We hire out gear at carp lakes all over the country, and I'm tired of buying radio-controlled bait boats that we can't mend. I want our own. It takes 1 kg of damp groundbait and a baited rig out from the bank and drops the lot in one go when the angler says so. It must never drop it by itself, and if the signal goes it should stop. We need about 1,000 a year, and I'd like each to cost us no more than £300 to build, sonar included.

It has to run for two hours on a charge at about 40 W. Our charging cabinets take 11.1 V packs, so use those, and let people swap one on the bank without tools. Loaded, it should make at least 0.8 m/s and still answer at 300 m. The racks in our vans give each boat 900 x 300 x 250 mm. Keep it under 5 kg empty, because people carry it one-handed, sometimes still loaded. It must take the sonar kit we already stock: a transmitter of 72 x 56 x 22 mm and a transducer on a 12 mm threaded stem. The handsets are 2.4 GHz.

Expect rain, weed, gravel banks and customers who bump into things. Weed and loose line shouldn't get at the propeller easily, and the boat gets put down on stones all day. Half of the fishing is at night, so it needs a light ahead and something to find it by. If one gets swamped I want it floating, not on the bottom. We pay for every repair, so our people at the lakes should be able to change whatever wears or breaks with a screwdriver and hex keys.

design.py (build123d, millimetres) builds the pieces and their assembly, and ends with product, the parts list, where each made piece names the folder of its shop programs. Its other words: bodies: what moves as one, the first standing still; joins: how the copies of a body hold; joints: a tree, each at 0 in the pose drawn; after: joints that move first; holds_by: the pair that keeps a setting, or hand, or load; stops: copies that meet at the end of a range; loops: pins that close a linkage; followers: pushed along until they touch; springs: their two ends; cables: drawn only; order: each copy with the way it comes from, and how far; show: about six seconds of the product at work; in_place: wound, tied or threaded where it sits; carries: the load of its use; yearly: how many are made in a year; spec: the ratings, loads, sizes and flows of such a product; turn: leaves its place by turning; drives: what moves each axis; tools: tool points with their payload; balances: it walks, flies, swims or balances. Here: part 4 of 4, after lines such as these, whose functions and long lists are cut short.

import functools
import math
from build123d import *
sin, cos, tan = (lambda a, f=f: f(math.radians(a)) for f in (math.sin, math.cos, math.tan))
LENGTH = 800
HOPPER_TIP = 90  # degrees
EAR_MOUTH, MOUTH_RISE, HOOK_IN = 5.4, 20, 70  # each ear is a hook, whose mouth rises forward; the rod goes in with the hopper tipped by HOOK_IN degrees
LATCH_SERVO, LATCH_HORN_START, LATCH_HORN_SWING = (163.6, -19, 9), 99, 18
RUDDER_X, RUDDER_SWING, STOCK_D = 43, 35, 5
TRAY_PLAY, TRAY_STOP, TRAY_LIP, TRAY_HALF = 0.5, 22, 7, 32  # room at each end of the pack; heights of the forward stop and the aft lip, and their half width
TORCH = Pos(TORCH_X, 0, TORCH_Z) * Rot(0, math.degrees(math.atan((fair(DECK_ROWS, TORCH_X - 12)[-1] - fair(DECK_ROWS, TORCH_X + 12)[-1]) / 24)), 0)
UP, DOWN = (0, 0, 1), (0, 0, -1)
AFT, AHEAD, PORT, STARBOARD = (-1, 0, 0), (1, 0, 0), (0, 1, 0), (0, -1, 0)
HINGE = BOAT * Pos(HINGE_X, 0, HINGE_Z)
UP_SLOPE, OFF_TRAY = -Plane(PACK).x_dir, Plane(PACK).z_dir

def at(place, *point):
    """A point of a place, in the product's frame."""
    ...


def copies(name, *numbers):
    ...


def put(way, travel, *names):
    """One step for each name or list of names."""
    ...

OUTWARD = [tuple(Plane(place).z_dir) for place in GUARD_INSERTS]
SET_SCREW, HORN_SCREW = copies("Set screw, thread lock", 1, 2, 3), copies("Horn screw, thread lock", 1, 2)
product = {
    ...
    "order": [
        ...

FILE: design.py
        {"group": "rudder", "steps": [{"put": ["Rudder stock-1"]}, *put(DOWN, 40, "Rudder blade-1"), *put(UP, 70, "Rudder washer-1")]},
        *put(DOWN, 90, "@rudder"), *put(UP, 40, "Steering link-1", "Tiller-1", "Link retainer-1"), *put(AHEAD, 20, SET_SCREW[2]),
        {"put": ["Link retainer-2"], "path": [[0, 0, -4], [0, 14, 0], [0, 0, 80]]},
        *put(DOWN, 60, "Weed guard-1"),
        *(step for k, out in enumerate(OUTWARD, 1) for step in put(out, 30, f"Guard screw, nylon patch-{k}")),
        {"group": "pin", "steps": [{"put": ["Latch pin-1"]}, {"put": ["Latch O-ring-1"], "from": AFT, "travel": 20}]},
        {"group": "bolt", "steps": [{"put": ["Latch barrel-1"]}, *put(AFT, 50, "Latch spring-1", "@pin"), *put(DOWN, 20, "Cross pin-1")]},
        {"group": "latch", "steps": [{"put": ["Latch frame-1"]}, *put(DOWN, 10, "Clinch nut-1"), *put(UP, 60, ["Servo-2", "Servo output-2"], copies("Servo screw", 5, 6, 7, 8), "Servo horn-2", HORN_SCREW[1]),
                                     *put(PORT, 40, "@bolt"), *put(AHEAD, 20, "Barrel screw, thread lock-1")]},
        {"group": "keeper", "steps": [{"put": ["Keeper-1"]}, *put(DOWN, 10, "Clinch nut-2")]},
        {"group": "bracket", "steps": [{"put": ["Hinge bracket-1"]}, *put(UP, 30, copies("Buffer", 3, 4))]},
        # On the bench the blocks are screwed to the hopper, and the springs go on the rod slack, each with one leg on the hopper's floor.
        {"group": "hopper", "steps": [{"put": ["Hopper-1"]}, *put(DOWN, 20, copies("Buffer", 1, 2), copies("Hinge block", 1, 2)),
                                      *put(UP, 60, copies("Hopper washer", 1, 2, 3, 4), copies("Hopper screw", 1, 2, 3, 4)), *put(DOWN, 20, copies("Hopper spring", 1, 2)), *put(PORT, 120, "Hinge rod-1")]},

        {"group": "deck", "steps": [
            {"put": ["Deck-1"]}, *put(DOWN, 70, copies("Backing bar", 1, 2), "Backing block-5"), *put(UP, 40, copies("Insert", 7, 8, 9, 10), "Cover seal-1", "@bracket", copies("Bracket screw, nylon patch", 1, 2, 3, 4)),
            # The hopper comes down tipped open: the free legs land on the bracket, and the rod slides aft into the hooks. Swinging it shut winds the springs,
            # which pull the rod into the hooks. One arm keeps it shut, with 7.5 N, while the other locks the rod with its bushes and fits the latch.
            {"put": ["@hopper"], "turn": {"at": at(HINGE), "axis": STARBOARD, "angle": HOOK_IN}, "path": [[12 * cos(MOUTH_RISE), 0, 12 * sin(MOUTH_RISE)], [0, 0, 70]]},
            *({"put": [f"Hinge bush-{k}"], "path": [[0, side * 7, 0], [-35, 0, 0]]} for k, side in ((1, -1), (2, 1))), *put(AFT, 35, copies("E-clip", 1, 2)),
            {"put": ["@latch"], "path": [[14, 0, 0], [0, 0, -90]]}, *put(DOWN, 70, "@keeper"),
            *put(UP, 40, copies("Keeper screw", 1, 2, 3, 4), "Hatch seal-1", copies("Keeper seal", 1, 2), ["Lamp base-1", "Lamp lens-1"]),
            *put(DOWN, 60, copies("Bush washer", 2, 3), "Lamp nut-1", "Socket washer-1", "Antenna socket-1", "Cable clip-2"),
            {"put": ["Toggle switch-1", "Toggle lever-1"], "path": [[0, 0, -8], [12, 0, -30], [0, 0, -40]]},
            {"put": ["Legend plate-1"], "path": [[0, 0, 7], [-10, 0, 25]]}, {"put": ["Toggle boot-1"], "path": [[0, 0, 6], [-10, 0, 25]]}, *put(UP, 30, "Antenna nut-1"),
            *put(tuple(Plane(TORCH).z_dir), 60, "Insert-11", ["Spotlight bracket-1", "Spotlight body-1", "Spotlight barrel-1", "Spotlight lens-1"], "Spotlight washer-1", "Spotlight screw, nylon patch-1")]},
        *put(UP, 100, "@deck"),  # both flanges are routed to one outline, by which they are lined up; the deck plug and the antenna's lead are plugged in through the hatch opening
        {"put": ["Battery-1"], "path": [tuple(OFF_TRAY * (TRAY_LIP + 1)), tuple(UP_SLOPE * 124), [0, 0, 70]]},  # over the lip, up the slope and out of the opening
        {"put": ["Battery strap-1"], "in_place": "threaded"},  # it is laid round the tray before that goes in, and only closed now
        {"put": ["Battery plug-1"], "path": [tuple(UP_SLOPE * 12), [0, 0, 80]]},
        {"group": "hatch", "steps": [{"put": ["Hatch-1"]}, *put(UP, 30, "Handle strap-1", copies("Handle cap", 1, 2)), *put(DOWN, 40, copies("Sealing washer", 1, 2), copies("Handle screw", 1, 2))]},
        *put(UP, 50, "@hatch", copies("Thumb screw", 1, 2), ["Antenna base-1", "Antenna whip-1"]),
    ],
    "show": [
        {"light": True, "seconds": 0.4},
        {"move": {"propeller": 1440, "steering": RUDDER_SWING}, "seconds": 1.2, "steady": True},
        {"move": {"propeller": 2880, "steering": -RUDDER_SWING}, "seconds": 1.2, "steady": True},
        {"move": {"propeller": 3600, "steering": 0}, "seconds": 0.7},
        {"move": {"release": LATCH_HORN_SWING}, "seconds": 0.3},
        {"move": {"hopper": HOPPER_TIP}, "seconds": 0.7},
        {"move": {"propeller": 5040}, "seconds": 1, "steady": True},
        {"move": {"hopper": 0}, "seconds": 0.8},
        {"move": {"release": 0}, "seconds": 0.3},
    ],
    "carries": [{"on": ["Hopper-1"], "newtons": 10}],
    "spec": {"size": [LENGTH, 260, None], "grams": 3700, "volts": 11.1, "watts": 40, "run_hours": 2, "use": "outdoor, wet",
             "work": [{"drive": "steering", "by": "motor", "out": "rudder", "travel": 2 * RUDDER_SWING, "newtons": 100, "rated": 300},
                      {"drive": "release", "by": "motor", "out": "latch pin", "travel": 5, "newtons": 3, "rated": 300}]},
}
